Subject: Six-axis robot arm, 6 kg, long reach

We build cells for arc welding, machine loading and glaze spraying. Many of our workpieces lie too far out for the arms we can buy at a sensible price, so we want a floor-mounted six-axis industrial robot arm of our own. We need about 300 a year. Our price aim is EUR 11,000 for the arm without its cabinet.

It must carry 6 kg at 2,010 mm, measured from the vertical axis to the wrist centre, in two-shift work. In motion the load on the tool flange rises to 120 N downwards in all, with moments of 12, 12 and 6 N m about axes 4, 5 and 6. The first three axes should reach 140°/s and the wrist axes 270°/s. The base must swing at least 150° each way. We want ±0.05 mm repeatability. Our lifting gear and platforms are planned for 195 kg.

The arm bolts to our plinths with four M16 on a 320 mm square. Tools fit ISO 9409-1-40-4-M6. Our cabinet gives six servo outputs at 220 V, 24 V for brakes and 5 V for encoders, with 3 kW in all. Power and signal leads must not be interchangeable. Near the elbow we need 6 bar air and twelve 24 V signal lines.

Spray and dust are everywhere: IP54 for the arm, IP65 for the wrist.

The arm must still know its position after six months switched off, and a fitter must be able to set every axis to zero without measuring instruments. If an axis runs into its end stop at full speed, we accept replacing small parts, but not the main structure. The motors that move the wrist must be replaceable without taking the forearm off.

**Design reasoning**

**What two metres of reach asks for**

With the arm stretched level, I estimate 22 kg of upper arm at 0.40 m from the shoulder, 21 kg of elbow at 0.85 m, 12 kg of forearm at 1.50 m and 3 kg of hand at 1.85 m. With 6 kg at the flange, 1.93 m out, the shoulder holds 50.2 × 9.81 + 59 × 1.93 = about 606 N m. The elbow holds about 190 N m. Two-shift work means that these must lie within rated torque, not peak torque.

**Layout**

1. **Put the shoulder 195 mm ahead of the vertical axis.** Reach is 195 + 800 + √(1000² + 175²) = 2,010 mm. With the shoulder on the vertical axis, the lever from shoulder to wrist centre would grow from 1.82 to 2.01 m.

2. **Drive the elbow at the elbow, without a balancer.** A parallel link could bring the elbow drive down to the shoulder. That drive weighs 7.2 kg, so the link would save 7.2 × 9.81 × 0.8 = 57 N m, 7% of the shoulder's rating. This doesn't pay for more joints. A balancer isn't needed either, since 606 N m is within the rating.

3. **Run one upper arm beside the shoulder, not a fork round it.** The J2 motor can then lie on its own axis, and one hollow casting does the work. The price is some twist in the arm, which its box section takes. At the waist it is about 124 × 73 mm with 10 mm walls. Even the full 1,960 N m there gives about 20 MPa (section modulus 100 cm³).

4. **Keep the wrist motors in the wrist body.** Nested shafts from the elbow would lighten the forearm, but the two motors cost the elbow only 1.6 × 9.81 × 0.81 = 13 N m. Leads are simpler to pass through than shafts.

**Six drives**

J1 to J3 have cycloidal reducers, whose main bearings also carry the links. J4 to J6 have lighter strain wave reducers.

| Axis | Needs | Rated / peak, N m | Motor speed at full axis speed |
|---|---|---|---|
| J1 | acceleration only | 486 / 1,225 | 3,380 of 4,000 rpm |
| J2 | 606 | 784 / 1,960 | 3,440 of 4,000 |
| J3 | 190 | 242 / 612 | 3,360 of 5,000 |
| J4 | 12 plus the hand | 39 / 98 | 4,080 of 5,000 |
| J5 | 12 plus about 1 | 16 / 34 | 4,000 of 5,000 |
| J6 | 6 | 7 / 18 | 4,220 of 5,000, with J5 turning too |

5. **Leave the middle of J1 to the cables.** Its motor stands 60 mm off the axis and drives through an 18-tooth pinion and a 62-tooth gear. A fixed steel tube with a 39 mm bore leads six cables and the air hose up. An outside loop would have to follow 330° of base swing.

6. **Leave the middle of J4 free too.** Its motor lies 50 mm below the forearm's line, with spur gears of 38 and 62 teeth. At J2's peak the forearm brings an estimated 470 N m to this joint, and the reducer's bearing allows 258. A second crossed roller bearing, 100 × 116 × 8 mm, therefore carries the forearm's hub. Its static 13.9 kN allow 13.9 × 108 / 2 = about 750 N m. A shim picked at assembly keeps the two bearings from straining each other. The forearm tube, 92 mm outside and 80 inside, sees 14 MPa at 470 N m.

7. **Use toothed belts for J5 and J6.** J6 goes on through a cross shaft on the J5 axis and a mitre pair. Its motor must therefore also turn when J5 turns.

**Stopping 500 J**

8. **Let a small steel cup fold.** The stretched arm at 160°/s brings up to an estimated 500 J. A solid stop that gives 1 mm would see 2 × 500 / 0.001 = 1 MN. Instead, J1 and J2 end on mild steel cups of 22 mm with 1.5 mm walls, meant to fold at about 24 kN over 21 mm. J2's peak and the level arm's weight put (1,960 + 606) / 0.128 = 20 kN on a cup, or 207 MPa. The steel yields at 235, so the drive doesn't fold it. J3 has smaller cups, 15 mm with 1 mm walls, to spare the J4 bearings.

**Zero, memory and sealing**

9. **Set zero with one 5 mm key.** It lies in notches of both links at J2 to J6. At J1 it slides through a lug on the turret, and its point meets a line on the base.

10. **Back up the encoders from the base.** 5 Ah over 6 × 0.1 mA lasts 8,300 h, about eleven months. The board has two battery plugs, so the new pack goes on before the old one comes off.

11. **Seal metal covers with rubber and plastic covers with foam.** Both are squeezed to 1 mm. The wrist has metal covers only. Lip seals close the J1 cable tube and the forearm's root, a sealed ball bearing closes one side of J5, and the other joints rely on the reducers' own seals.

**How each family is made**

The price aim and 300 arms a year decide this: patterns and cores instead of permanent moulds for the castings, catalogue reducers, and gear flanks that are hobbed and hardened but not ground.

- **Base:** A356, sand cast and milled. Grey iron would add 32 kg and put the arm 9% over its limit. A356 is only about 0.67 times as stiff, so the deck under J1 is 22 mm thick where iron would need 19: 0.67 × (22 / 19)³ = 1.04. At a tilting moment of 2,570 N m it sees an estimated 40 MPa, where A356-T6 endures about 60. Drum and feet give half as much again as in iron, which the repeatability test must cover. J1's M12 screws pull with about 55 kN each: on 24 mm washers that is 180 MPa on the deck, under bare heads 490. The plinth's M16 need washers too, and these aren't in the model yet. The J1 stop's two 12 mm dowels sit 19 mm deep, so a cup's first 34 kN press their holes with 34,000 / (2 × 12 × 19) = 75 MPa. The J2 stop's dowel has 89 in the same alloy. The drawing must still call for T6, which yields from 165 MPa. What pull the screws lose under the washers' 180 has to be worked out.
- **Turret:** ductile iron, sand cast and milled. J2 doesn't lift it, and its stop lugs take blows.
- **Upper arm, elbow housing, forearm tube, wrist body and covers, tilting housing:** A356, sand cast and milled. A kilogram saved at the elbow gives J2 back 8 N m. Core openings double as service openings.
- **J1 motor plate, J4 gear case and motor plate:** 6061, milled from plate.
- **Gears:** 16MnCr5, turned, hobbed, case hardened, with bores or journals ground.
- **Hub, clamp rings, trunnion, cross shaft, tool flange:** steel, turned. All but the clamp rings have their bearing or pilot seats ground.
- **Lids, connector plate, gaskets:** laser cut.
- **Cable hoods, elbow cap, rear cover, battery box:** moulded ABS. They carry no load.
- **Bought:** motors with brakes and absolute encoders, reducers, bearings, seals, belts, mitre gears and plugs.

**Leads that twist**

J1 twists 0.9 m of free cable by 165° each way. J4 twists 0.52 m by 180°, which is 346° per metre, so the wrist leads must be rated for 360. Clips hold both ends on the J4 axis. The power socket has pins and the signal socket has sleeves, so the leads can't be swapped.

**Assembly**

1. Fit J1's stop and cups to the base.
2. Bolt the J1 reducer into the turret, lower the turret on, bolt it from below on washers, and push the cable tube up.
3. Fit the J1 and J2 motors and the J2 reducer, then the upper arm.
4. Build the elbow with its J3 drive on the bench, and bolt it on.
5. Insert the J4 cartridge, then its reducer, the sleeve, the hub and the forearm tube.
6. Build the wrist complete and bolt it on.
7. Draw in and plug the cables, grease, close the covers and set zero.

For service, the J5 and J6 motors come out sideways, each under its cover, and their plugs are reached through a hatch on the other side. The J4 motor comes out backwards with its pinion, under the rear cover.

**Check against the brief**

- **Reach 2,010 mm, 6 kg:** met. Holding torque is within rating on every axis. Life in two-shift work is to be worked out from your cycles, then tested.
- **120 N and wrist moments:** met. 120 N raises the shoulder's load to about 724 N m, the elbow's to 259 and J5's to 120 × 0.117 + 1 = 15, all transient and below peak. The wrist moments are within rated torque.
- **Speeds:** met, at 160°/s for J1 to J3, 300 for J4 and J5, and 500 for J6.
- **Base swing:** met, ±165°.
- **Mass 195 kg:** met by estimate, not yet weighed. My estimate is 37 + 86 + 22 + 21 + 12 + 3 = 181 kg, only 7% under. Most of it is in the base and turret with their drives. The base casting has 7.5 dm³, which is 20 kg in A356. In grey iron it would be 52 kg even with the thinner deck, and the arm's 213 kg would overload the lifting gear. The first arm must be weighed, and the turret lightened if it is over.
- **Repeatability ±0.05 mm:** to be tested. J1's 0.14 mm of gear backlash is 0.16 mm at full reach, and 1 arcmin of lost motion in its reducer 0.58, so points must be approached from one side.
- **Plinth, tool flange, air, signals, coded leads:** met, by four 18 mm holes on 320 mm, four M6 on a 40 mm circle, a 10 bar coupling, a 12-pole socket, and pins against sleeves.
- **220, 24 and 5 V:** met, as the motors are specified. **3 kW:** to be tested on real cycles, since the motors' ratings add up to 4.85 kW. The controller must cap their joint draw.
- **IP54 and IP65:** to be tested.
- **Six months off:** met by calculation, 8,300 h with fresh cells.
- **Zero without instruments, wrist motor removal:** met by the notches and the side covers, but the key has yet to be drawn.
- **End stops:** to be tested by crushing cups. After a blow, the cup and any buffer are renewed and the reducer is checked. Folding cups brake J1 with 24,000 × 0.216 = 5,180 N m and J2 with 3,070, while J1's bearing allows a tilt of 2,450 and J4's second one about 750. Each bearing's share must be worked out before release, and the cups made softer and longer if it is too much. J2's peak torque must then be capped lower too, or the drive would fold them. At J3's upper end the signal harness needs a look too.
- **EUR 11,000:** not costed, so suppliers' prices must be asked first. The choices above that serve it are sand casting, catalogue reducers and unground flanks.

Two more weak spots remain. J2 at full peak with a steep arm could tilt J1's bearing by an estimated 2,570 N m, and it allows 2,450, so the controller must ramp over 0.2 s or more, which keeps it under 2,100. The reducers' lengths, pilots and bolt circles must be confirmed from the suppliers' drawings before patterns are made. The model still has unconfirmed reducer dimensions.

design.py (build123d, millimetres) builds the pieces and their assembly, and ends with product, the parts list, where each made piece names the folder of its shop programs. Its other words: bodies: what moves as one, the first standing still; joins: how the copies of a body hold; joints: a tree, each at 0 in the pose drawn; couples: gears, screws, belts and cables; cables: drawn only; order: each copy with the way it comes from, and how far; show: about six seconds of the product at work; stands: false if it is held, hung or bolted down; mounted: what a wall, door or bench holds; yearly: how many are made in a year; spec: the ratings, loads, sizes and flows of such a product; drives: what moves each axis; tools: tool points with their payload; unit: two parts of one bought reducer or screw. Part 1 of 5:

FILE: design.py
"""Six-axis industrial arm: 6 kg payload, 2010 mm reach, under 195 kg."""

import functools
import math
from typing import NamedTuple

from build123d import *


# ---------------------------------------------------------------- axes and pose
SHOULDER_OUT, SHOULDER_UP = 195, 435
ARM_LENGTH, ELBOW_OFFSET, FOREARM_LENGTH, FLANGE_OUT = 800, 175, 1000, 117
BASE_TURN, ARM_LEAN, FOREARM_RISE, WRIST_BEND = 42, 28, 31, 24

BASE = Rot(0, 0, BASE_TURN)  # +x: the plugs
TURRET = Location()  # -x: the way the arm reaches
ARM = Pos(-SHOULDER_OUT, 0, SHOULDER_UP) * Rot(0, ARM_LEAN, 0)  # +z: from shoulder to elbow
ELBOW = ARM * Pos(0, 0, ARM_LENGTH) * Rot(0, FOREARM_RISE - ARM_LEAN, 0)  # -x: along the forearm
WRIST = ELBOW * Pos(-FOREARM_LENGTH, 0, ELBOW_OFFSET)  # origin: the wrist centre
HAND = WRIST * Rot(0, WRIST_BEND, 0)  # -x: to the tool
X, Y, Z = Vector(1, 0, 0), Vector(0, 1, 0), Vector(0, 0, 1)

DRAFT, LEAD_IN, PLAY = 1, 0.5, 0.04  # castings' draft; chamfer of bores and spigots; clearance off a spigot
TIGHT, MILLED = 0.02, 0.1  # interference of a bearing's ring, half of it on small ones and where both are tight; more room at a milled seat that centres no gear
PILOT, FLOAT = 0.02, 0.5  # clearance off a pilot that centres a gear, in its H7 seat; end float of a bearing whose shaft is located elsewhere
RING_STEP, RING_DEPTH = 5.4, 1.5  # groove of a 2 mm O-ring: on the diameter, and deep
RING_ROOT, RING_WIDE = 3.1, 2.7  # its groove in a spigot: off the diameter, and wide
OUTER_NIP, INNER_NIP = 0.3, 0.2  # each clamp ring stands so far off its seat, and bears on the bearing's ring alone, also on the narrowest
GASKET, FOAM, GASKET_GAP = 1.2, 1.5, 1  # rubber and foam gaskets when free, and both when squeezed
EAR, COLLAR = 3, 8  # moulded covers: thickness under a screw, and the collar that bears on the metal through the foam
NOTCH = 5  # width of the zero notches
KEYWAY_END, J1_RELIEF_D, J4_RELIEF_D = 3, 28.5, 19.5  # a pinion's blind keyway and ground bore run out in a groove so wide and so large
STOP_PLAY = 0.1  # a stop on two dowels has its holes reamed so much over them, and both bear under a blow

# ---------------------------------------------------------------- base
DRUM_R, DRUM_TOP, DRUM_WALL = 195, 214, 10
FOOT, FOOT_HIGH, FOOT_BAR, FOOT_R, FLOOR_BOLTS, FLOOR_BOSS = 384, 24, 96, 28, 320, 29
DECK_UNDER, DECK_TOP, CELLAR_R, BOTTOM_D, BOTTOM_RECESS = 96, 120, 176, 374, 8
DECK_SEAT_R, DECK_PAD_R = 85, 99  # the deck's faces under the J1 carrier's screws, and round the carrier
DECK_WASHER = (24, 13, 2.5)  # outside, bore and thickness; it spreads the J1 carrier's screw heads over the aluminium
BOX_END, BOX_WIDE, BOX_LOW, BOX_TOP, BOX_WALL, BOX_R = 264, 268, 38, 176, 12, 16
BOX_MID = (BOX_LOW + BOX_TOP) / 2
PANEL = 5
PANEL_IN, PANEL_OUT = BOX_END + GASKET_GAP, BOX_END + GASKET_GAP + PANEL
SOCKET_Y, SOCKET_Z, SOCKET_HOLES, SOCKET_CUT = 62, 75, (103, 32), (82, 35)  # heavy rectangular socket, size 16B
BATTERY_Z, BATTERY_BOX, BATTERY_EARS = 133, (62, 38, 19), 76
BOARD, BOARD_HOLES, STANDOFF, PLUG_WINDOW = (84, 50, 1.6), (74, 40), 7, (44, 28)
BATTERY_PLUGS, ENCODER_PLUGS = [(1, 6), (1, -4)], [(-26 + 9 * k, -19) for k in range(6)]  # on the board
AIR_Y, EARTH_Y, DECK_EARTH = 85, -85, (56, -20)  # air coupling and earth stud on the plate; radius and angle of the earth screw under the deck
STUD_FLANGE, STUD_LONG, LUG, LUG_END = 3, 8, 0.8, (16, 0, 2.9)
HARNESS, HOSE, HARNESS_X, HOSE_OFF = 14, 6, 7.5, 10.5  # two harnesses side by side, and the air hose off their line
MOTOR_CABLE, ENCODER_CABLE = 11, 6  # of J1 and J2
# Diameter and place of each line in the J1 bundle
J1_WAYS = [(MOTOR_CABLE, 11, 6), (ENCODER_CABLE, 3, 14), (MOTOR_CABLE, -11, 6), (ENCODER_CABLE, -4, 14), (HARNESS, HARNESS_X, -7.5), (HARNESS, -HARNESS_X, -7.5), (HOSE, 0, 3)]
LOOP_BEND, LOOP_Z = 58, 30  # the bundle's loop under the deck: radius of its bends, and its height
LOOP_R = LOOP_BEND * (1 + math.sqrt(2))
LOOP_CLAMP, LOOP_SCREWS, LOOP_PAD_Z = (18, 60, 46), 48, 92
DRAIN_ANGLE, DRAIN_Z, DRAIN_R, DRAIN_WAY = 100, 108, 34.5, 6  # J1's grease leaves under the reducer and along the deck
WEEP_ANGLES, WEEP_Z = (85, 115), 124  # water leaves the well over the deck
GUSSET_X, GUSSET_WIDE, GUSSET_TOP = 112, 14, 54
# A crush cup bears the drive's peak torque, and folds under a blow: 34 kN at first, then about 24 kN over 21 mm, which is 500 J
CUP_D, CUP_WALL, CUP_LONG, CUP_FLOOR, CUP_CAP = 22, 1.5, 32, 2, 2
# The J1 stop is a tee on the plug box, with a cup on each side of its web
J1_STOP_X, J1_STOP_Z, J1_STOP_FOOT, J1_STOP_WEB, J1_STOP_HIGH = 218, BOX_TOP + 1, (38, 88, 13), 14, 38
J1_STOP_SCREWS, J1_DOWEL, J1_DOWELS, J1_STOP_BOSS_Z, J1_CUP_X, J1_CUP_Z = (20, 66), (12, 32), 36, 152, 216, 203.5
J1_STOP_PAD = (J1_STOP_FOOT[0] + 6, J1_STOP_FOOT[1] + 12, 6)
MARK, MARK_X, MARK_Z = (10, 18, 1), -191, 194
RATING_PLATE, RATING_X, RATING_Z = (70, 50, 0.5), 210, 100

# ---------------------------------------------------------------- turret
DISC_R, DISC_UNDER, DISC_RIM, DISC_TOP = 208, 217, 229, 238
J1_FLANGE_Z, J1_HUB_D, J1_ROOM_R, J1_ROOF_Z, J1_GEAR_Z = 172, 260, 101, 219, 200
HUMP_TOP, PEDESTAL_TOP, J1_MOTOR_Z, J1_MOTOR_ANGLE = 280, 283, 303, 76
J1_MODULE, J1_PINION_TEETH, J1_GEAR_TEETH = 1.5, 18, 62
J1_CENTRES = J1_MODULE * (J1_PINION_TEETH + J1_GEAR_TEETH) / 2
J1_MOTOR = Rot(0, 0, J1_MOTOR_ANGLE) * Pos(J1_CENTRES, 0, 0)
BARREL_R, BARREL_BORE_R, BARREL_NEAR, J2_FLANGE_Y = 111, 101, -85, 60
SHOULDER = Vector(-SHOULDER_OUT, 0, SHOULDER_UP)
J1_LUG_WIDE, J1_LUG_UNDER, J1_LUG_R = 26, 192, 232
J1_LUG_FLARE, J1_LUG_NECK = 11, 56  # its faces lie flat on a cup that is half crushed; its width on the rim
# Each J2 lug carries a cup, which the arm's stop block meets at these leans. The cup is skewed to the middle of the block's way
J2_MEETS, J2_CUP_SKEW, J2_CUP_R, J2_CUP_Y, J2_CUP_SEAT = (-136.5, 81.5), 12, 128, 97, 45.5
J2_LUG_RS, J2_LUG_END, J2_LUG_ARC, J2_LUG_RAMP = (113, 147), 108, 46, 30
GLAND_D, GLAND_Z, GLAND_HIGH = 48, 238, 10
J1_JOURNAL_Z = 232
TIE_HOLES = [(160, y, HUMP_TOP) for y in (-86, 86)]
J1_PLATE_SPOTS = [Vector(x, y, PEDESTAL_TOP) for x in (-17, 24) for y in (-36, 36)]
LIFT_BOSS_R, LIFT_BOSS_TOP, LIFT_BOSSES = 178, 247, (70, 90, 110, 250, 270, 290)
LIFT_SPOTS = [(Rot(0, 0, a) * Pos(LIFT_BOSS_R, 0, LIFT_BOSS_TOP)).position for a in LIFT_BOSSES]
WEB_HOLE, CLAMP_AT, CLAMP_Z, CLAMP_HIGH = (-124, 288), (-95, 135), LIFT_BOSS_TOP, 21

# ---------------------------------------------------------------- upper arm
ARM_NEAR, ARM_FAR, ARM_WALL, ARM_EDGE = 122, 195, 10, 12
SHOULDER_HUB_R, ELBOW_HUB_R, ARM_FLANK_R = 109, 79, 2600
ARM_MID, ARM_PAD = (ARM_NEAR + ARM_FAR) / 2, ARM_FAR + 2
PAD_WALL, PAD_SLOPE = 8, 35  # the pads of lids and hoods are cored out from inside, so that with their stock they freeze with the wall
J2_OUTPUT_Y, J3_OUTPUT_Y, HUB_FLOOR, SKIRT_END = 116, 112, 134, 64
LIDS, LID = ((0, 150, 174), (ARM_LENGTH, 100, 124)), 2  # place, opening, lid
HOODS, HOOD, HOOD_WINDOW, HOOD_SCREWS = (230, 595), (70, 140, 36), (40, 104), (56, 100)
HOOD_MOUTH, MOUTH_LEAN, MOUTH_HIGH = (34, 28), 4, 19  # the notch for the grommet, the lean of its sides, and the height of the harnesses in it
ARM_COVER_Y, WASHER = ARM_PAD + GASKET_GAP, 2
ARM_CLAMP_OUT, HOOD_PAD_OUT = 90, 30  # from a hood's middle to the clamp before its mouth; the pad runs on under it
J2_STOP_Z, J2_STOP_Y, STOP_BLOCK, STOP_SCREWS, STOP_BUFFER = 126, 111, (52, 24, 26), 32, 10
STOP_DOWEL, STOP_DOWEL_SET, J2_STOP_BOSS_Y = (16, 40), 24, 143
J3_STOP_Z, J3_STOP_Y, J3_STOP, J3_STOP_SCREWS = ARM_LENGTH - 117, 120, (28, 34, 38), 16
J3_DOWEL, J3_DOWELS, J3_DOWEL_SET, J3_STOP_BOSS_Y = (8, 24), 15, 12, 138
ARM_EARTH_Z = 22

# ---------------------------------------------------------------- elbow
ELBOW_FRONT, ELBOW_REAR, ELBOW_R, ELBOW_LOW, ELBOW_CORNER, ELBOW_WALL, ELBOW_RIM = -130, 66, 66, 78, 52, 8, 14
CAP_R, CAP_Y, CAP_HIGH, CAP_WALL, ELBOW_RING_R, ELBOW_RING_Y = 76, -75, 95, 3, 95, 100
J3_MOTOR_Y, J3_FLANGE_Y = 10, 62
# The elbow's crush cup is smaller, to spare the forearm's bearings: it folds at 15 kN first, then at about 11 kN over 12 mm
J3_CUP_D, J3_CUP_WALL, J3_CUP_LONG = 15, 1, 20
# Each J3 lug carries one, which meets the elbow stop at these angles. The cup is skewed to the middle of its way
J3_MEETS, J3_CUP_SKEW, J3_CUP_R, J3_CUP_Y, J3_CUP_SEAT = (-82.5, 156.5), 6, 111, 92, 23
J3_LUG_RS, J3_LUG_WIDES, J3_LUG_END = (60, 122), (48, 26), 102  # a lug's foot and tip
REAR_COVER_DEEP, REAR_COVER_R, REAR_SCREWS, CAP_SCREWS = 57, 36, (20, 165), 136
SIDE_PLATE, SIDE_PLATE_AT, SIDE_PAD_Y = (90, 76, 3), (-44, 159), -69
SIDE_SCREWS, SIDE_WINDOW, SIDE_OUT = (78, 64), (68, 56), SIDE_PAD_Y - GASKET_GAP - SIDE_PLATE[2]
USER_SOCKET_AT, AIR_AT, J4_PLUG_X, J4_PLUG_ZS = (-25, 149), (-59, 178), -114, (132, 178)
TOP_BOSSES, TOP_BOSS_Z, TOP_BOSS_UNDER = [(x, y) for x in (-108, 14) for y in (-30, 30)], 250, 224
HARNESS_PLUGS, HOSE_AT, HARNESS_PAD_Y, HARNESS_THREAD = ((-46, 190), (-4, 190)), (-78, 190), 69, 32
J4_MODULE, J4_PINION_TEETH, J4_GEAR_TEETH = 1, 38, 62
J4_MOTOR_Z = ELBOW_OFFSET - J4_MODULE * (J4_PINION_TEETH + J4_GEAR_TEETH) / 2
J4_FACE, J4_CASE_REAR, J4_CHAMBER_X, J4_MOTOR_X = -146, -104, -133, -90
SLEEVE_D, SLEEVE_FRONT, HUB_FRONT, HUB_FLANGE, ROOT_FLANGE, TUBE_D, TUBE_BORE, TUBE_COLLAR = 130, -204, -214, 9, 8, 92, 80, 99
J4_CASE_FRONT, SLEEVE_FLANGE, J4_BEARING_X, J4_OUTPUT_X = -170, 9, -186, -194
SLEEVE_END, OUTER_CLAMP_SCREWS, INNER_CLAMP_SCREWS, J4_OUTPUT_SCREWS, J4_OUTPUT_D = -196, 122, 94, 76, 88
J4_SHIM = (87, 40, 0.5)  # picked to the gap that is measured, so that the hub's bearing and the reducer's own don't strain each other
SMALL_DOWEL, J4_DOWEL_Y, J4_DOWEL_Z = (5, 12), 43, 150
J4_SLOT_OVER, J4_SLOT_DEEP = 1, 7  # the motor plate takes one dowel in a hole, the other in a slot that runs on so far each way
# The wrist's four leads are held on the J4 axis, in the elbow and at the far end of the forearm tube, by a clip on a bent bracket
LEAD, CLIP, CLIP_OUT, CLIP_SCREW_OFF = 5, (12, 16, 12), 18, 13  # clip: bore, outside, width
BRACKET_THICK, BRACKET_BEND, BRACKET_SCREWS, BRACKET_SCREW_Y, BRACKET_EDGE = 3, 3, 12, 28, 6
BRACKET_END, BRACKET_TOP = BRACKET_SCREW_Y + BRACKET_EDGE, CLIP_OUT + BRACKET_EDGE + 1

# ---------------------------------------------------------------- wrist
WRIST_R, WRIST_CENTRES, WRIST_SIDE, FORK_GAP, FORK_ROOT = 55, 240, 59, 85, 100
NECK_D, MID_JOINT, MID_FLANGE_D, MID_FLANGE = 94, 414, 126, 18
WRIST_RIM, FORK_FLOOR, MOTOR_FLOOR, MOTOR_PLATE = 10, 52, 48, (62, 84, 4)
COVER_Y, COVER_TOP, COVER_WALL, COVER_SCREW_R, COVER_SCREW_Y = WRIST_SIDE + GASKET_GAP, 77, 4, 50, 66
COVER_FLOOR_R, COVER_FLOOR_CUT = 33, 2  # milled over belt and pulleys
BELT_CAP_D, BELT_CAP_SCREWS, BELT_CAP_OPENING, BELT_CAP_BOSS = 62, 52, 40, 6
BELT_CAP_Y = COVER_TOP - LID
PLUG_HATCH = (48, 56)  # over the plugs of each wrist motor
HAND_R, HAND_SIDE, NOSE_R, NOSE_END, J5_OUTPUT_Y, J6_OUTPUT_X = 42, 40, 39.5, -74, 25, -96
BELT_PITCH, BELT_WIDE, BELT_BACK, SMALL_TEETH, LARGE_TEETH, PULLEY_WIDE, PULLEY_FLANGE = 5, 9, 1.7, 20, 32, 12, 1.5  # HTD 5M
J5_MOTOR_X, J6_MOTOR_X, J5_PULLEY_Y, J6_PULLEY_Y = 159.7, 225, 60, -54  # for belts of 450 and 550
MITRE_MODULE, MITRE_TEETH, MITRE_BACK = 1, 25, 25
SHAFT_FLAT = 3.5
TRUNNION_SCREWS, CREEP_CORD, CREEP_GROOVE = 40, 1.5, (67.4, 2)  # an O-ring keeps the J5 bearing's floating ring from creeping in the aluminium


class Servo(NamedTuple):
    """A housed AC servo motor with brake and encoder. z = 0 is its flange, the shaft points to +z, the plugs to +x."""

    frame: float
    body: float
    length: float
    cap_d: float
    cap: float
    flange: float
    pilot: float
    pilot_high: float
    circle: float
    screw: int
    shaft: float
    shaft_long: float
    key: float


J1_SERVO = Servo(130, 122, 155, 88, 45, 12, 110, 6, 145, 8, 22, 55, 6)
J2_SERVO = J1_SERVO._replace(length=195)
J3_SERVO = Servo(80, 80, 122, 66, 26, 8, 70, 3, 90, 5, 19, 35, 6)
J4_SERVO = Servo(60, 60, 102, 52, 22, 7, 50, 3, 70, 5, 14, 30, 5)
WRIST_SERVO = Servo(60, 60, 60, 52, 18, 6, 50, 3, 70, 4, 8, 24, 0)
POWER_PLUG_Z = {J1_SERVO: -84, J2_SERVO: -124}


class Round(NamedTuple):
    """A turned shape along z from start: steps of (diameter, z where it ends), outside and inside."""

    start: float
    outside: list
    inside: list = []


def grooved(d, play, middle, end):
    """The steps of a spigot with an O-ring round it."""
    return [(d - play, middle - RING_WIDE / 2), (d - RING_ROOT, middle + RING_WIDE / 2), (d - play, end)]


# Ball bearings, J4's crossed roller bearing and lip seals: bore, outside, width
B6810, B6807, B6806, B6800, B6200, J4_BEARING = (50, 65, 7), (35, 47, 7), (30, 42, 7), (10, 19, 5), (10, 30, 9), (100, 116, 8)
TUBE_SEAL, SLEEVE_SEAL, GEAR_SEAL = (42, 55, 7), (104, 114, 5), (35, 42, 4)
TUBE_RING_Z, J2_RING_Y, J3_RING_Y = 107, 51, 54
J1_SHAFT_END, J4_SHAFT_END = J1_MOTOR_Z - J1_SERVO.shaft_long, J4_MOTOR_X - J4_SERVO.shaft_long
# A lip seal behind the J4 gear's bearing keeps the grease out of the motor's room. Its back lies so deep in the motor plate
J4_SEAL_DEEP = B6807[2] + FLOAT + LEAD_IN + GEAR_SEAL[2]

# Turned pieces. z is the link's coordinate along the axis.
CABLE_TUBE = Round(90, [(72, DECK_UNDER), *grooved(46, PLAY, TUBE_RING_Z, 119), (42, GLAND_Z - 1)], [(44, DECK_UNDER - 2), (39, GLAND_Z - 1)])
CABLE_BUSH = Round(CABLE_TUBE.start - 5, [(51, CABLE_TUBE.start), (44, DECK_UNDER - 2)], [(38, DECK_UNDER - 2)])
J1_GEAR = Round(197, [(50 - PLAY, J1_GEAR_Z), (J1_MODULE * (J1_GEAR_TEETH + 2), 216), (54, 220), (50 + TIGHT / 2, 227)], [(44, 227)])
# The J1 pinion runs in a bearing of its own, which goes on over the teeth
J1_PINION = Round(198, [(J1_MODULE * (J1_PINION_TEETH + 2) - PLAY, 218), (23, J1_JOURNAL_Z), (B6806[0] + TIGHT / 2, J1_JOURNAL_Z + B6806[2]), (33, 242), (36, 280)],
                  [(6.6, J1_SHAFT_END), (J1_RELIEF_D, J1_SHAFT_END + KEYWAY_END), (22, 280)])
J4_GEAR = Round(-128, [(30 - PLAY, -125), (J4_MODULE * (J4_GEAR_TEETH + 2), -113), (38, -104), (35 + TIGHT, J4_CASE_REAR + J4_SEAL_DEEP)], [(27, J4_CASE_REAR + J4_SEAL_DEEP)])
J4_PINION = Round(-126, [(J4_MODULE * (J4_PINION_TEETH + 2), -112), (24, -100)], [(5.5, J4_SHAFT_END), (J4_RELIEF_D, J4_SHAFT_END + KEYWAY_END), (14, -100)])
# The sleeve stands still on the J4 reducer's case and carries the forearm's hub in a second crossed roller bearing.
# Each of its rings is a push fit between a shoulder and a clamp ring, whose screws are set crosswise to 1.5 Nm; the seal runs on the hub's shoulder
J4_BEARING_FRONT, HUB_WEB = J4_BEARING_X - J4_BEARING[2], -209
SLEEVE = Round(SLEEVE_END, [(SLEEVE_D, J4_FACE - 1.5)], [(J4_BEARING[1], J4_BEARING_X), (110, J4_CASE_FRONT - SLEEVE_FLANGE), (J4_OUTPUT_D + 2, J4_CASE_FRONT), (110, J4_FACE - 1.5)])
FOREARM_HUB = Round(HUB_FRONT, [(SLEEVE_D, HUB_FRONT + HUB_FLANGE), (SLEEVE_SEAL[0], J4_BEARING_FRONT), (J4_BEARING[0] - PILOT / 2, J4_BEARING_X - INNER_NIP)],
                    [(90 + RING_STEP, HUB_FRONT + RING_DEPTH), (90, HUB_WEB), (24.1, J4_OUTPUT_X - J4_SHIM[2]), (J4_OUTPUT_D + MILLED, J4_BEARING_X - INNER_NIP)])
OUTER_CLAMP = Round(SLEEVE_FRONT, [(SLEEVE_D, SLEEVE_END - OUTER_NIP), (J4_BEARING[1] - PLAY - MILLED, J4_BEARING_FRONT)], [(SLEEVE_SEAL[1], SLEEVE_FRONT + SLEEVE_SEAL[2]), (110, J4_BEARING_FRONT)])
INNER_CLAMP = Round(J4_BEARING_X, [(SLEEVE_SEAL[0], J4_BEARING_X + 3)], [(J4_OUTPUT_D + 0.6, J4_BEARING_X + 3)])
GUIDE_TUBE = Round(HUB_WEB, [(24, -94)], [(21, -94)])
GUIDE_BUSH = Round(-3, [(24, 0), (21, 6)], [(17, 6)])
CRUSH_CUP = Round(0, [(CUP_D, CUP_LONG)], [(5.5, CUP_FLOOR), (CUP_D - 2 * CUP_WALL, CUP_LONG)])
ELBOW_CUP = Round(0, [(J3_CUP_D, J3_CUP_LONG)], [(4.5, CUP_FLOOR), (J3_CUP_D - 2 * J3_CUP_WALL, J3_CUP_LONG)])
CRUSH_CAP = Round(-3, [(CUP_D - 2 * CUP_WALL + 2 * TIGHT, 0), (CUP_D, CUP_CAP)], [(5, CUP_CAP)])  # spreads the cup's rim over the rubber; a key passes it
TRUNNION = Round(-FORK_FLOOR, [(50 + TIGHT, -45), (54, -HAND_SIDE), (32 - PLAY, -MITRE_BACK)], [(19 - TIGHT / 2, -47), (17, -30), (19 - TIGHT / 2, -MITRE_BACK)])
CROSS_SHAFT = Round(J6_PULLEY_Y - PULLEY_WIDE, [(8 - 0.02, J6_PULLEY_Y), (12.5, -FORK_FLOOR), (10, -12)])
# The tool face is ISO 9409-1-40-4-M6: pilot 50 h8, recess 25 H7, four M6 and a 6 H7 dowel hole on a circle of 40.
TOOL_FLANGE = Round(-FLANGE_OUT, [(50 - 0.02, -111), (67, J6_OUTPUT_X), (20 - PLAY, -93)], [(25, -111), (0, -93)])

# Reducers: case, output and input of each. Outside diameters, masses and ratings are those of their catalogue classes;
# lengths, pilots and bolt circles are near them and to be taken from the supplier's drawing
J1_CASE_PILOT, J1_CARRIER_PILOT = 210, 176
J1_CASE = Round(129, [(199 - PLAY, 148), (250, J1_FLANGE_Z), (J1_CASE_PILOT - PILOT, 188)], [(168.2, 188)])
J1_CARRIER = Round(DECK_TOP, [(J1_CARRIER_PILOT - PLAY, 128), (168, 188)], [(48, 160), (60.2, 188)])
J1_INPUT = Round(161, [(60, 189), (82, J1_GEAR_Z)], [(44, 196.5), (50, J1_GEAR_Z)])
J2_CASE = Round(42, [*grooved(160, PILOT, J2_RING_Y, J2_FLANGE_Y), (189, 84), (160 - PLAY, 108)], [(130.2, 108)])
J2_CARRIER = Round(44, [(130, 109), (140 - PLAY, J2_OUTPUT_Y)], [(38, 64), (20.2, 100), (30, J2_OUTPUT_Y)])
J2_INPUT = Round(10, [(36, 62), (20, 106)], [(22, J2_SERVO.shaft_long), (6.6, 106)])
J3_CASE = Round(46, [*grooved(113, PILOT, J3_RING_Y, J3_FLANGE_Y), (133, 82), (113 - PLAY, 101)], [(88.2, 101)])
J3_CARRIER = Round(48, [(88, 102), (94 - PLAY, J3_OUTPUT_Y)], [(32, 53), (14.2, 96), (24, J3_OUTPUT_Y)])
J3_INPUT = Round(17, [(30, 51), (14, 100)], [(19, J3_MOTOR_Y + J3_SERVO.shaft_long), (5.5, 100)])
J4_CASE = Round(J4_CASE_FRONT, [(110 - PILOT, J4_FACE), (70 - PLAY, -142)], [(J4_OUTPUT_D + 0.2, -152), (63, -150), (52.2, -142)])
J4_OUTPUT = Round(J4_OUTPUT_X, [(J4_OUTPUT_D - PILOT, -153)], [(38.2, -184), (61.2, -153)])
J4_INPUT = Round(-192, [(38, -182), (61, -172), (38, -141), (52, -125)], [(27, -128.5), (30, -125)])
J5_CASE = Round(31, [(62 - PLAY, FORK_FLOOR), (79, 59)], [(46.2, 53), (10.2, 59)])
J5_OUTPUT = Round(J5_OUTPUT_Y, [(38 - PLAY, 31), (46, 52)], [(0, 35), (43.2, 52)])
J5_INPUT = Round(37, [(10, 44), (43, 51), (10, J5_PULLEY_Y), (8 - 0.02, 72)])
J6_CASE = Round(-94, [(80, NOSE_END), (46 - PLAY, -62)], [(64.2, -84), (38.2, -70), (12.2, -62)])
J6_OUTPUT = Round(J6_OUTPUT_X, [(64, -85), (38, -71)], [(20, -92.5), (0, -88), (35.2, -71)])
J6_INPUT = Round(-86, [(12, -78), (35, -72), (12, -34), (10, -12)])

O_RINGS = {"Cable tube O-ring": 42.5, "J1 carrier O-ring": 80, "J1 deck O-ring": 162, "Motor O-ring 50": 50, "Screw O-ring": 8, "Forearm O-ring": 90, "J6 case O-ring": 46, "J1 case O-ring": J1_CASE_PILOT, "Motor O-ring 110": 110, "J2 case O-ring": 156, "J2 carrier O-ring": 80, "J3 case O-ring": 109, "J3 carrier O-ring": 40, "Motor O-ring 70": 70, "J4 case O-ring": 70}


# ---------------------------------------------------------------- where each copy sits
def along(way, at=(0, 0, 0), turn=0):
    """Lays a piece's z along one of a link's axes."""
    return Location(Plane(Vector(at), x_dir=Z if abs(way.X) > 0.5 else X, z_dir=way)) * Rot(0, 0, turn)


def ring(centre, way, d, count, start=0):
    """Evenly spaced points on a circle."""
    return [(along(way, centre, start + 360 * k / count) * Pos(d / 2, 0, 0)).position for k in range(count)]


def grid(centre, way, long, wide):
    """The corners of a rectangle, or with wide = 0 its two ends."""
    return [(along(way, centre) * Pos(i * long / 2, j * wide / 2, 0)).position for i in (-1, 1) for j in ((-1, 1) if wide else (0,))]


J2_AXIS, J3_AXIS, J5_AXIS = along(Y, SHOULDER), ELBOW * along(Y), WRIST * along(Y)
J4_AXIS, J6_AXIS = ELBOW * along(X, (0, 0, ELBOW_OFFSET)), HAND * along(X)
PANEL_AT = BASE * along(X, (PANEL_IN, 0, BOX_MID))
PLATE_EARTH_AT = BASE * along(-X, (PANEL_IN - STUD_FLANGE, EARTH_Y, BATTERY_Z), 180)
DECK_EARTH_AT = BASE * Rot(0, 0, DECK_EARTH[1]) * along(-Z, (DECK_EARTH[0], 0, DECK_UNDER))
ARM_EARTH_AT = ARM * along(Y, (0, HUB_FLOOR, ARM_EARTH_Z), -90)
DRAIN = Rot(0, 0, DRAIN_ANGLE)  # in the base's coordinates
J1_CENTRE = Rot(0, 0, J1_MOTOR_ANGLE)
J1_PINION_AT = J1_MOTOR * Rot(0, 0, 180 / J1_PINION_TEETH)
J4_PINION_AT = ELBOW * along(X, (0, 0, J4_MOTOR_Z), 180 / J4_PINION_TEETH)
J1_MOTOR_AT = along(-Z, J1_MOTOR.position + Z * J1_MOTOR_Z)
J2_MOTOR_AT = along(Y, SHOULDER, 90)
J3_MOTOR_AT = ELBOW * along(Y, (0, J3_MOTOR_Y, 0), -90)
J4_MOTOR_AT = ELBOW * along(-X, (J4_MOTOR_X, 0, J4_MOTOR_Z))
J5_MOTOR_AT = WRIST * along(Y, (J5_MOTOR_X, MOTOR_FLOOR, 0))
J6_MOTOR_AT = WRIST * along(-Y, (J6_MOTOR_X, -MOTOR_FLOOR, 0))
J5_PULLEYS = [WRIST * along(-Y, (J5_MOTOR_X, J5_PULLEY_Y + PULLEY_WIDE, 0)), WRIST * along(Y, (0, J5_PULLEY_Y, 0))]
J6_PULLEYS = [WRIST * along(Y, (J6_MOTOR_X, J6_PULLEY_Y - PULLEY_WIDE, 0)), HAND * along(-Y, (0, J6_PULLEY_Y, 0))]
CROSS_AXIS = HAND * along(Y)
J1_STOP_AT, J2_STOP_AT = BASE * Pos(J1_STOP_X, 0, J1_STOP_Z), ARM * along(-Y, (0, J2_STOP_Y, J2_STOP_Z))
J1_CUPS = [BASE * along(way, Vector(J1_CUP_X, 0, J1_CUP_Z) + way * J1_STOP_WEB / 2) for way in (-Y, Y)]
J2_LUGS = {side: Pos(SHOULDER) * Rot(0, lean + side * J2_CUP_SKEW, 0) for side, lean in zip((-1, 1), J2_MEETS)}
J2_CUPS = {side: at * along(-X * side, (side * J2_CUP_SEAT, J2_CUP_Y, J2_CUP_R)) for side, at in J2_LUGS.items()}
J3_LUGS = {side: Rot(0, 180 - angle - side * J3_CUP_SKEW, 0) for side, angle in zip((-1, 1), J3_MEETS)}  # in the elbow's coordinates
J3_CUPS = [ELBOW * at * Pos(-side * J3_CUP_SEAT, J3_CUP_Y, J3_CUP_R) * Rot(0, 0, side * DRAFT) * along(X * side) for side, at in J3_LUGS.items()]
TUBE_ENDS, TUBE_SPIGOT = (MID_JOINT - FOREARM_LENGTH, HUB_FRONT), (90 - PLAY - MILLED, 4)
TUBE_BRACKET = along(-X, (TUBE_ENDS[0] - TUBE_SPIGOT[1], 0, 0), -90)  # in the forearm tube's coordinates
BRACKETS = [("elbow", J4_AXIS * Pos(0, 0, J4_MOTOR_X) * Rot(0, 0, 180)), ("forearm", ELBOW * Pos(0, 0, ELBOW_OFFSET) * TUBE_BRACKET)]


def plug_seats(servo, at, turns):
    """Where the power plug and the encoder plug of a large motor sit."""
    return [at * along(X, (servo.body / 2 + 8, 0, z), turn) for z, turn in zip((POWER_PLUG_Z[servo], -servo.length - servo.cap / 2 - 4), turns)]


J1_PLUGS, J2_PLUGS = plug_seats(J1_SERVO, J1_MOTOR_AT, (0, 0)), plug_seats(J2_SERVO, J2_MOTOR_AT, (90, 90))

# piece: [(body, place), ...], one entry a copy
AT = {
    "Base": [("base", BASE)],
    "Bottom plate": [("base", BASE * Pos(0, 0, BOTTOM_RECESS - GASKET_GAP - LID))],
    "Bottom gasket": [("base", BASE * Pos(0, 0, BOTTOM_RECESS - (GASKET + GASKET_GAP) / 2))],
    "Connector plate": [("base", PANEL_AT)],
    "Cabinet socket": [("base", BASE * along(X, (PANEL_OUT + GASKET_GAP, -SOCKET_Y, SOCKET_Z), 90))],
    "Signal socket": [("base", BASE * along(X, (PANEL_OUT + GASKET_GAP, SOCKET_Y, SOCKET_Z), 90))],
    "Battery box": [("base", BASE * along(X, (PANEL_OUT + GASKET_GAP, 0, BATTERY_Z), 90))],
    "Battery pack": [("base", BASE * along(X, (PANEL_OUT, 0, BATTERY_Z), 90))],
    "Battery board": [("base", BASE * along(-X, (PANEL_IN - STANDOFF, 0, BATTERY_Z), 90))],
    "Standoff": [("base", BASE * along(-X, p)) for p in grid((PANEL_IN, 0, BATTERY_Z), X, *BOARD_HOLES[::-1])],
    "Air coupling": [("base", BASE * along(X, (PANEL_OUT, AIR_Y, BATTERY_Z))), ("elbow", ELBOW * along(-Y, (AIR_AT[0], SIDE_OUT, AIR_AT[1]))),
                     ("elbow", ELBOW * along(Y, (HOSE_AT[0], HARNESS_PAD_Y, HOSE_AT[1])))],
    "Earth stud": [("base", PLATE_EARTH_AT)],
    "Earth lug": [("base", PLATE_EARTH_AT), ("base", DECK_EARTH_AT)],
    "Arm earth lug": [("upper arm", ARM_EARTH_AT)],
    "Earth nut": [("base", PLATE_EARTH_AT * Pos(0, 0, LUG))],
    "Home mark": [("base", BASE * along(-X, (MARK_X, 0, MARK_Z), 90))],
    "Rating plate": [("base", BASE * along(-Y, (RATING_X, -BOX_WIDE / 2, RATING_Z)))],
    "Cable tube": [("base", BASE)],
    "Cable tube O-ring": [("base", Pos(0, 0, TUBE_RING_Z))],
    "Cable bush": [("base", BASE)],
    "Loop clamp": [("base", BASE * Pos(0, LOOP_R, LOOP_PAD_Z - LOOP_CLAMP[2] / 2))],
    "Cable gland": [("turret", Pos(0, 0, GLAND_Z))],
    "J1 stop": [("base", J1_STOP_AT)],
    "Stop block": [("upper arm", J2_STOP_AT)],
    "Crush cup": [("base", at) for at in J1_CUPS] + [("turret", at) for at in J2_CUPS.values()],
    "Crush cap": [("turret", at * Pos(0, 0, CUP_LONG)) for at in J2_CUPS.values()],
    "J1 reducer carrier": [("base", BASE)],
    "J1 carrier O-ring": [("base", Pos(0, 0, DECK_TOP + RING_DEPTH / 2))],
    "J1 deck O-ring": [("base", Pos(0, 0, DECK_TOP + RING_DEPTH / 2))],
    "J1 reducer case": [("turret", TURRET)],
    "J1 case O-ring": [("turret", Pos(0, 0, J1_FLANGE_Z + RING_DEPTH / 2))],
    "J1 reducer input": [("J1 centre gear", J1_CENTRE)],
    "J1 centre gear": [("J1 centre gear", J1_CENTRE)],
    "Bearing 6810 inner": [("J1 centre gear", Pos(0, 0, 220)), ("hand", CROSS_AXIS * Pos(0, 0, -FORK_FLOOR))],
    "Bearing 6810 outer": [("turret", Pos(0, 0, 220)), ("forearm", CROSS_AXIS * Pos(0, 0, -FORK_FLOOR))],
    "Cable tube seal": [("turret", Pos(0, 0, 229))],
    "Turret": [("turret", TURRET)],
    "Harness clamp": [("turret", along(Z, (*CLAMP_AT, CLAMP_Z), 20))],
    "J1 motor plate": [("turret", Pos(J1_MOTOR.position + Z * PEDESTAL_TOP))],
    "Motor O-ring 50": [("turret", J1_MOTOR * Pos(0, 0, PEDESTAL_TOP - RING_DEPTH / 2)), ("elbow", J4_MOTOR_AT * Pos(0, 0, RING_DEPTH / 2))],
    "Screw O-ring": [("turret", J1_MOTOR * Pos(p - Z * RING_DEPTH / 2)) for p in J1_PLATE_SPOTS],
    "J1 pinion": [("J1 rotor", J1_PINION_AT)],
    "Bearing 6806 inner": [("J1 rotor", J1_MOTOR * Pos(0, 0, J1_JOURNAL_Z))],
    "Bearing 6806 outer": [("turret", J1_MOTOR * Pos(0, 0, J1_JOURNAL_Z))],
    "J1 motor case": [("turret", J1_MOTOR_AT)],
    "J1 rotor": [("J1 rotor", J1_PINION_AT * along(-Z, (0, 0, J1_MOTOR_Z)))],
    "J2 motor case": [("turret", J2_MOTOR_AT)],
    "J2 rotor": [("J2 rotor", J2_AXIS)],
    "Motor O-ring 110": [("turret", at * Pos(0, 0, RING_DEPTH / 2)) for at in (J1_MOTOR_AT, J2_MOTOR_AT)],
    "Power plug": [("turret", J1_PLUGS[0]), ("turret", J2_PLUGS[0])],
    "Encoder plug": [("turret", J1_PLUGS[1]), ("turret", J2_PLUGS[1])],
    "J2 reducer case": [("turret", J2_AXIS)],
    "J2 case O-ring": [("turret", J2_AXIS * Pos(0, 0, J2_RING_Y))],
    "J2 reducer input": [("J2 rotor", J2_AXIS)],
    "J2 reducer carrier": [("upper arm", ARM * along(Y))],
    "J2 carrier O-ring": [("upper arm", J2_AXIS * Pos(0, 0, J2_OUTPUT_Y - RING_DEPTH / 2))],
    "Upper arm": [("upper arm", ARM)],
    "Shoulder lid": [("upper arm", ARM * along(Y, (0, ARM_COVER_Y, 0)))],
    "Elbow lid": [("upper arm", ARM * along(Y, (0, ARM_COVER_Y, ARM_LENGTH)))],
    "Cable hood": [("upper arm", ARM * along(Y, (0, ARM_COVER_Y, z), turn)) for z, turn in zip(HOODS, (0, 180))],
    "Arm clamp": [("upper arm", ARM * along(Y, (0, ARM_PAD, z + side * ARM_CLAMP_OUT))) for z, side in zip(HOODS, (-1, 1))],
    "Elbow stop": [("upper arm", ARM * along(-Y, (0, J3_STOP_Y, J3_STOP_Z)))],
    "Elbow cup": [("elbow", at) for at in J3_CUPS],
    "J3 reducer carrier": [("upper arm", ARM * along(Y, (0, 0, ARM_LENGTH)))],
    "J3 carrier O-ring": [("upper arm", J3_AXIS * Pos(0, 0, J3_OUTPUT_Y - RING_DEPTH / 2))],
    "J3 reducer case": [("elbow", J3_AXIS)],
    "J3 case O-ring": [("elbow", J3_AXIS * Pos(0, 0, J3_RING_Y))],
    "J3 reducer input": [("J3 rotor", J3_AXIS)],
    "J3 motor case": [("elbow", J3_MOTOR_AT)],
    "J3 rotor": [("J3 rotor", J3_AXIS * Pos(0, 0, J3_MOTOR_Y))],
    "Motor O-ring 70": [("elbow", J3_MOTOR_AT * Pos(0, 0, RING_DEPTH / 2))],
    "Elbow housing": [("elbow", ELBOW)],
    "Elbow cap": [("elbow", ELBOW * along(-Y, (0, CAP_Y - GASKET_GAP, 0)))],
    "Rear cover": [("elbow", ELBOW * Pos(ELBOW_REAR + GASKET_GAP, 0, 0))],
    "Rear gasket": [("elbow", ELBOW * along(X, (ELBOW_REAR - (FOAM - GASKET_GAP) / 2, 0, 0)))],
    "Side plate": [("elbow", ELBOW * along(-Y, (SIDE_PLATE_AT[0], SIDE_PAD_Y - GASKET_GAP, SIDE_PLATE_AT[1])))],
    "User socket": [("elbow", ELBOW * along(-Y, (USER_SOCKET_AT[0], SIDE_OUT, USER_SOCKET_AT[1])))],
    "Harness plug": [("elbow", ELBOW * along(Y, (x, HARNESS_PAD_Y, z))) for x, z in HARNESS_PLUGS[:1]],
    "Signal plug": [("elbow", ELBOW * along(Y, (x, HARNESS_PAD_Y, z))) for x, z in HARNESS_PLUGS[1:]],
    "J4 gear case": [("elbow", ELBOW)],
    "J4 motor plate": [("elbow", ELBOW)],
    "J4 motor case": [("elbow", J4_MOTOR_AT)],
    "J4 rotor": [("J4 rotor", J4_PINION_AT * along(-Z, (0, 0, J4_MOTOR_X)))],
    "J4 pinion": [("J4 rotor", J4_PINION_AT)],
    "J4 gear": [("J4 gear", J4_AXIS)],
    "Bearing 6807 inner": [("J4 gear", J4_AXIS * Pos(0, 0, J4_CASE_REAR))],
    "Bearing 6807 outer": [("elbow", J4_AXIS * Pos(0, 0, J4_CASE_REAR))],
    "J4 gear seal": [("elbow", J4_AXIS * Pos(0, 0, J4_CASE_REAR + J4_SEAL_DEEP - GEAR_SEAL[2]))],
    "J4 reducer case": [("elbow", J4_AXIS)],
    "J4 case O-ring": [("elbow", J4_AXIS * Pos(0, 0, J4_FACE + RING_DEPTH / 2))],
    "J4 wave generator": [("J4 gear", J4_AXIS)],
    "J4 reducer output": [("forearm", J4_AXIS)],
    "Root sleeve": [("elbow", J4_AXIS)],
    "J4 bearing inner": [("forearm", J4_AXIS * along(-Z, (0, 0, J4_BEARING_X)))],
    "J4 bearing outer": [("elbow", J4_AXIS * along(-Z, (0, 0, J4_BEARING_X)))],
    "Forearm hub": [("forearm", J4_AXIS)],
    "Sleeve seal": [("elbow", J4_AXIS * along(-Z, (0, 0, SLEEVE_FRONT + SLEEVE_SEAL[2])))],
    "Outer clamp ring": [("elbow", J4_AXIS)],
    "Inner clamp ring": [("forearm", J4_AXIS)],
    "J4 shim": [("forearm", J4_AXIS * Pos(0, 0, J4_OUTPUT_X - J4_SHIM[2]))],
    "Guide tube": [("forearm", J4_AXIS)],
    "Guide bush": [("forearm", J4_AXIS * along(way, (0, 0, x))) for way, x in ((Z, GUIDE_TUBE.start), (-Z, GUIDE_TUBE.outside[0][1]))],
    "Lead bracket": BRACKETS,
    "Lead clip": [(body, at * Pos(0, 0, CLIP_OUT)) for body, at in BRACKETS],
    "Forearm tube": [("forearm", ELBOW * Pos(0, 0, ELBOW_OFFSET))],
    "Forearm O-ring": [("forearm", J4_AXIS * Pos(0, 0, HUB_FRONT + RING_DEPTH / 2)), ("forearm", WRIST * along(X, (MID_JOINT - RING_DEPTH / 2, 0, 0)))],
    "Wrist body": [("forearm", WRIST)],
    "Near cover": [("forearm", WRIST * along(-Y))],
    "Far cover": [("forearm", WRIST * along(Y))],
    "Cover gasket": [("forearm", WRIST * along(way, way * (WRIST_SIDE - (GASKET - GASKET_GAP) / 2))) for way in (-Y, Y)],
    "Belt cap": [("forearm", WRIST * along(-Y, (0, -BELT_CAP_Y, 0)))],
    "Wrist motor plate": [("forearm", J5_MOTOR_AT), ("forearm", J6_MOTOR_AT)],
    "Wrist motor case": [("forearm", J5_MOTOR_AT * Rot(0, 0, -90)), ("forearm", J6_MOTOR_AT)],
    "Wrist rotor": [("J5 rotor", J5_MOTOR_AT), ("J6 rotor", J6_MOTOR_AT)],
    "Small pulley": [("J5 rotor", J5_PULLEYS[0]), ("J6 rotor", J6_PULLEYS[0]), ("J6 cross shaft", J6_PULLEYS[1])],
    "Large pulley": [("J5 input", J5_PULLEYS[1])],
    "J5 belt": [("forearm", WRIST * along(Y, (0, J5_PULLEY_Y + PULLEY_FLANGE, 0)))],
    "J6 belt": [("forearm", WRIST * along(-Y, (0, J6_PULLEY_Y - PULLEY_FLANGE, 0)))],
    "J5 reducer case": [("forearm", J5_AXIS)],
    "J5 wave generator": [("J5 input", J5_AXIS)],
    "J5 reducer output": [("hand", CROSS_AXIS)],
    "Tilting housing": [("hand", HAND)],
    "Trunnion": [("hand", CROSS_AXIS)],
    "J5 bearing O-ring": [("forearm", J5_AXIS * Pos(0, 0, B6810[2] / 2 - FORK_FLOOR))],
    "Cross shaft": [("J6 cross shaft", CROSS_AXIS)],
    "Bearing 6800 inner": [("J6 cross shaft", CROSS_AXIS * Pos(0, 0, y)) for y in (-FORK_FLOOR, -30)],
    "Bearing 6800 outer": [("hand", CROSS_AXIS * Pos(0, 0, y)) for y in (-FORK_FLOOR, -30)],
    "Mitre gear": [("J6 cross shaft", CROSS_AXIS), ("J6 input", J6_AXIS * Rot(0, 0, 90))],
    "Bearing 6200 inner": [("J6 input", J6_AXIS * Pos(0, 0, -34))],
    "Bearing 6200 outer": [("hand", J6_AXIS * Pos(0, 0, -34))],
    "J6 reducer case": [("hand", J6_AXIS)],
    "J6 case O-ring": [("hand", J6_AXIS * Pos(0, 0, NOSE_END + RING_DEPTH / 2))],
    "J6 wave generator": [("J6 input", J6_AXIS * Rot(0, 0, 90))],
    "J6 reducer output": [("flange", J6_AXIS)],
    "Tool flange": [("flange", J6_AXIS)],
}
for motor in ("J1", "J2", "J3", "J4", "Wrist"):
    AT[f"{motor} brake"] = AT[f"{motor} encoder"] = AT[f"{motor} motor case"]
for gasket, cover, thick in (
    ("Connector gasket", "Connector plate", GASKET), ("Socket gasket", "Cabinet socket", GASKET), ("Battery gasket", "Battery box", FOAM),
    ("Shoulder gasket", "Shoulder lid", GASKET), ("Elbow gasket", "Elbow lid", GASKET), ("Hood gasket", "Cable hood", FOAM),
    ("Cap gasket", "Elbow cap", FOAM), ("Side gasket", "Side plate", GASKET), ("Belt cap gasket", "Belt cap", GASKET),
):
    AT[gasket] = [(body, at * Pos(0, 0, -(thick + GASKET_GAP) / 2)) for body, at in AT[cover]]
AT["Hood grommet"] = AT["Cable hood"]
AT["Socket gasket"].append(("base", AT["Signal socket"][0][1] * Pos(0, 0, -(GASKET + GASKET_GAP) / 2)))
AT["Stop buffer"] = [("upper arm", J2_STOP_AT * along(way, way * STOP_BLOCK[0] / 2 + Z * STOP_BLOCK[2] / 2)) for way in (-X, X)]

# ---------------------------------------------------------------- bores, holes and screws
PITCH = {3: 0.5, 4: 0.7, 5: 0.8, 6: 1, 8: 1.25, 10: 1.5, 12: 1.75}
CLEARANCE = {3: 3.4, 4: 4.5, 5: 5.5, 6: 6.6, 8: 9, 10: 11, 12: 13.5}
COUNTERBORE = {3: 6, 4: 8, 5: 9.5, 6: 11, 8: 14, 10: 17, 12: 20}
HEAD = {3: 5.5, 4: 7, 5: 8.5, 6: 10, 8: 13, 10: 16, 12: 18}
DRILL_POINT, JIG_POINT = 140, 118


class Bore(NamedTuple):
    """Like holes in a piece. way points out of the face; steps are (diameter, depth)."""

    name: str
    spots: list
    way: Vector
    steps: list
    kind: str = "seat"  # seat (bored, with a lead-in), clear, spot (faced), tap, ream
    pitch: float = 0
    blind: bool = False
    free: tuple = ()  # diameters of a seat that only give room
    drilled: float = 0  # how deep the core hole runs on beyond a thread


def seat(name, at, way, *steps, free=()):
    return Bore(name, [Vector(at)], way, list(steps), free=free)


def tapped(name, spots, way, m, depth, blind=True, pitch=None):
    return Bore(name, [Vector(p) for p in spots], way, [(m, depth)], "tap", pitch or PITCH[m], blind)


def sealed(d):
    """The step that holds an O-ring round a pilot."""
    return d + RING_STEP, RING_DEPTH


def through_drum(angle, z):
    """The mouth of a radial hole in the base's drum, and the way out of it."""
    out = X.rotate(Axis.Z, angle)
    return [out * (DRUM_R - (z - 12) * math.tan(math.radians(DRAFT))) + Z * z], out


def elbow_rim(x, inset, angles):
    """Points on the elbow housing's section, inset from its skin; angles from the top."""
    upper = lambda a: (0, ELBOW_OFFSET, ELBOW_R) if abs(a) <= 90 else (math.copysign(ELBOW_R - ELBOW_CORNER, a), ELBOW_LOW + ELBOW_CORNER, ELBOW_CORNER)
    return [Vector(x, y + (r - inset) * math.sin(math.radians(a)), z + (r - inset) * math.cos(math.radians(a))) for b in angles for a in (b, -b) for y, z, r in [upper(a)]]


def cover_spots(y):
    ends = [(c + way * COVER_SCREW_R * math.cos(math.radians(a)), COVER_SCREW_R * math.sin(math.radians(a))) for c, way in ((0, -1), (WRIST_CENTRES, 1)) for a in (-40, 40)]
    return [Vector(x, y, z) for x, z in ends + [(x, side * COVER_SCREW_R) for x in (35, WRIST_CENTRES / 2, WRIST_CENTRES - 35) for side in (-1, 1)]]


# The machined seats and single holes of each piece, in its own coordinates.
# Seats that centre a motor or a reducer are H7. Over 100 they are not bored, but ground in iron and circle milled to the gauge in aluminium
BORES = {
    "Base": [
        seat("bottom plate recess", (0, 0, 0), -Z, (BOTTOM_D + 3, BOTTOM_RECESS)),
        seat("cable tube seat", (0, 0, DECK_UNDER), -Z, (46, 8)),
        seat("cable tube bore", (0, 0, DECK_TOP), Z, (46, DECK_TOP - DECK_UNDER), free=(46,)),
        seat("J1 carrier seat", (0, 0, DECK_TOP + 4), Z, (J1_CARRIER_PILOT + MILLED, 4)),
        Bore("M16 floor bolts", grid((0, 0, 0), Z, FLOOR_BOLTS, FLOOR_BOLTS), -Z, [(18, FLOOR_BOSS)], "clear"),
        Bore("floor bolt seats", grid((0, 0, FLOOR_BOSS), Z, FLOOR_BOLTS, FLOOR_BOLTS), Z, [(32, 2)], "spot"),
        Bore("floor dowels", grid((-FLOOR_BOLTS / 2 - 16, 0, 0), Z, 0, 240)[:2], -Z, [(10, FOOT_HIGH)], "ream"),
        Bore("grease way", ring((0, 0, DECK_TOP), Z, 2 * DRAIN_R, 1, DRAIN_ANGLE), Z, [(DRAIN_WAY, DECK_TOP - DRAIN_Z)], "clear"),
        Bore("grease outlet", *through_drum(DRAIN_ANGLE, DRAIN_Z), [(16, 14)], "tap", 1.5, True, drilled=160),
        *(Bore("weep hole", *through_drum(angle, WEEP_Z), [(10, 26)], "clear", blind=True, drilled=27) for angle in WEEP_ANGLES),
    ],
    "Turret": [
        seat("J1 case seat", (0, 0, J1_FLANGE_Z), -Z, sealed(J1_CASE_PILOT), (J1_CASE_PILOT, 18)),
        seat("roof of the gear room", (0, 0, J1_ROOF_Z - 3), -Z, (168, 3), free=(168,)),
        seat("centre gear bearing and tube seal", (0, 0, J1_ROOF_Z), -Z, (65, 8 + FLOAT), (61, 10), (55, 17), (44, 20), free=(61, 44)),
        # bored with the centre gear's seat, in one set-up
        seat("pinion bearing", J1_MOTOR.position + Z * J1_ROOF_Z, -Z, (B6806[1], PEDESTAL_TOP - J1_ROOF_Z - 42), free=(B6806[1],)),
        seat("gland seat", (0, 0, GLAND_Z + GLAND_HIGH), Z, (GLAND_D, GLAND_HIGH)),
        seat("J1 plate and pinion seats", J1_MOTOR.position + Z * PEDESTAL_TOP, Z, sealed(50), (50, 7), (46, 42), (B6806[1], PEDESTAL_TOP - J1_JOURNAL_Z), free=(46,)),
        Bore("O-ring seats", [(J1_MOTOR * Pos(p)).position for p in J1_PLATE_SPOTS], Z, [(12, RING_DEPTH)], "spot"),
        seat("J2 motor seat", SHOULDER, -Y, sealed(110), (110, 7)),
        seat("J2 motor pilot", SHOULDER + Y * 28, Y, (110, 26.5), free=(110,)),
        seat("J2 case seat", SHOULDER + Y * J2_FLANGE_Y, Y, (160, 19)),
        tapped("transport bracket", LIFT_SPOTS, Z, 10, 12),
        tapped("cable tie mounts", TIE_HOLES, Z, 5, 6),
    ],
    "J1 motor plate": [seat("J1 motor seat", (0, 0, J1_MOTOR_Z - PEDESTAL_TOP), Z, sealed(110), (110, 7), (43, 26), free=(43,))],
    "Upper arm": [
        seat("J2 carrier seat", (0, J2_OUTPUT_Y - 12, 0), -Y, (186, 6), (140 + MILLED, 12), free=(186,)),
        seat("J3 carrier seat", (0, J3_OUTPUT_Y - 8, ARM_LENGTH), -Y, (94 + MILLED, 8)),
    ],
    "Elbow housing": [
        seat("J3 motor face", (0, J3_MOTOR_Y - 3, 0), -Y, (116, 3), free=(116,)),
        seat("J3 motor seat", (0, J3_MOTOR_Y, 0), -Y, sealed(70), (70, 4)),
        seat("J3 motor pilot", (0, 32, 0), Y, (70, 20.5), free=(70,)),
        seat("J3 flange room", (0, ELBOW_RING_Y, 0), Y, (142, ELBOW_RING_Y - J3_FLANGE_Y)),
        seat("J3 case seat", (0, J3_FLANGE_Y, 0), Y, (113, 18)),
        tapped("wire feeder mounts", [(x, y, TOP_BOSS_Z) for x, y in TOP_BOSSES], Z, 6, 10),
        tapped("harness plugs", [(x, HARNESS_PAD_Y, z) for x, z in HARNESS_PLUGS], Y, HARNESS_THREAD, 22, False, 1.5),
        tapped("air coupling", [(HOSE_AT[0], HARNESS_PAD_Y, HOSE_AT[1])], Y, 12, 17, False, 1),
    ],
    "J4 gear case": [
        seat("J4 reducer seat", (J4_FACE, 0, ELBOW_OFFSET), -X, sealed(70), (70, J4_CHAMBER_X - J4_FACE)),
        # bored with the motor plate's dowel holes, in one set-up
        seat("J4 reducer pilot", (J4_CHAMBER_X, 0, ELBOW_OFFSET), X, (70, J4_CHAMBER_X - J4_FACE), free=(70,)),
        Bore("grease ways", [Vector(J4_PLUG_X, ELBOW_RIM - ELBOW_R, z) for z in J4_PLUG_ZS], -Y, [(5, 30)], "clear"),
    ],
    "J4 motor plate": [
        seat("J4 gear bearing", (J4_CASE_REAR, 0, ELBOW_OFFSET), -X, (47, 7 + FLOAT), (GEAR_SEAL[1], J4_SEAL_DEEP), (37, 14), free=(37,)),
        seat("J4 motor seat", (J4_MOTOR_X, 0, J4_MOTOR_Z), X, sealed(50), (50, 4), (42, 14), free=(42,)),
    ],
    "Forearm hub": [
        Bore("clocking dowel", ring((0, 0, HUB_FRONT), Z, 112, 1), -Z, [(5, HUB_FLANGE)], "ream"),
        Bore("ways to the clamp screws", ring((0, 0, HUB_FRONT), Z, OUTER_CLAMP_SCREWS, 12, 7.5), -Z, [(COUNTERBORE[3], HUB_FLANGE)], "clear"),
        tapped("jacking threads", ring((0, 0, HUB_WEB), Z, J4_OUTPUT_SCREWS, 2), -Z, 5, J4_OUTPUT_X - J4_SHIM[2] - HUB_WEB, False),
    ],
    # Two screws in these threads push the trunnion out with its bearing and the cross shaft
    "Trunnion": [tapped("jacking threads", ring((0, 0, -FORK_FLOOR), Z, TRUNNION_SCREWS, 2), -Z, 4, FORK_FLOOR - HAND_SIDE, False)],
    "Forearm tube": [
        Bore("root dowel", ring((HUB_FRONT, 0, 0), X, 112, 1), X, [(5, ROOT_FLANGE)], "ream"),
        Bore("clocking dowel", ring((MID_JOINT - FOREARM_LENGTH, 0, 0), X, 110, 1), -X, [(5, 8)], "ream", blind=True),
    ],
    "Near cover": [seat("cap recess", (0, 0, COVER_TOP), Z, (BELT_CAP_D + 0.6, LID + GASKET_GAP), (BELT_CAP_OPENING, LID + GASKET_GAP + BELT_CAP_BOSS), free=(BELT_CAP_D + 0.6, BELT_CAP_OPENING))],
    "Wrist body": [
        seat("J5 reducer seat", (0, FORK_FLOOR, 0), Y, (62, 11)),
        seat("J5 bearing seat", (0, -FORK_FLOOR, 0), -Y, (B6810[1], B6810[2] + FLOAT), (61, 11), free=(61,)),
        seat("forearm spigot", (MID_JOINT, 0, 0), X, sealed(90), (90, 5)),
        Bore("clocking dowel", ring((MID_JOINT, 0, 0), X, 110, 1), X, [(5, 8)], "ream", blind=True),
    ],
    "Tilting housing": [
        seat("J5 output seat", (0, HAND_SIDE, 0), Y, (66, 11), (38, HAND_SIDE - J5_OUTPUT_Y)),
        seat("trunnion seat", (0, -HAND_SIDE, 0), -Y, (32, HAND_SIDE + 18)),
        seat("J6 input", (NOSE_END, 0, 0), -X, sealed(46), (46, 14), (30, -NOSE_END - MITRE_BACK + FLOAT), (28, 66), free=(28,)),
    ],
    "Tool flange": [
        tapped("tool screws", ring((0, 0, -FLANGE_OUT), -Z, 40, 4, 45), -Z, 6, 12),
        Bore("tool dowel", ring((0, 0, -FLANGE_OUT), -Z, 40, 1), -Z, [(6, 8)], "ream", blind=True),
    ],
}
AT["Forearm dowel"] = [("forearm", WRIST * along(X, ring((MID_JOINT - 6, 0, 0), X, 110, 1)[0])), ("forearm", J4_AXIS * Pos(ring((0, 0, HUB_FRONT - 6), Z, 112, 1)[0]))]


class Notch(NamedTuple):
    """A zero notch. Its round end lies at `at` in the face that way points out of, and it runs along out."""

    axis: str
    at: tuple
    way: Vector
    out: Vector
    deep: float
    long: float = 6


# With an axis at zero, one 5 mm key lies in the notches of both its links, and the encoder is set there. At J6 the key bridges the reducer's ring.
# At J1 the key slides through the turret's lug, and its point meets the tick of the home mark, which shows under the lug
J2_NOTCH_R, J3_NOTCH_R, J4_NOTCH_R, J5_NOTCH_R, J6_NOTCH_R = 106, 76, 64.5, 54.5, 33
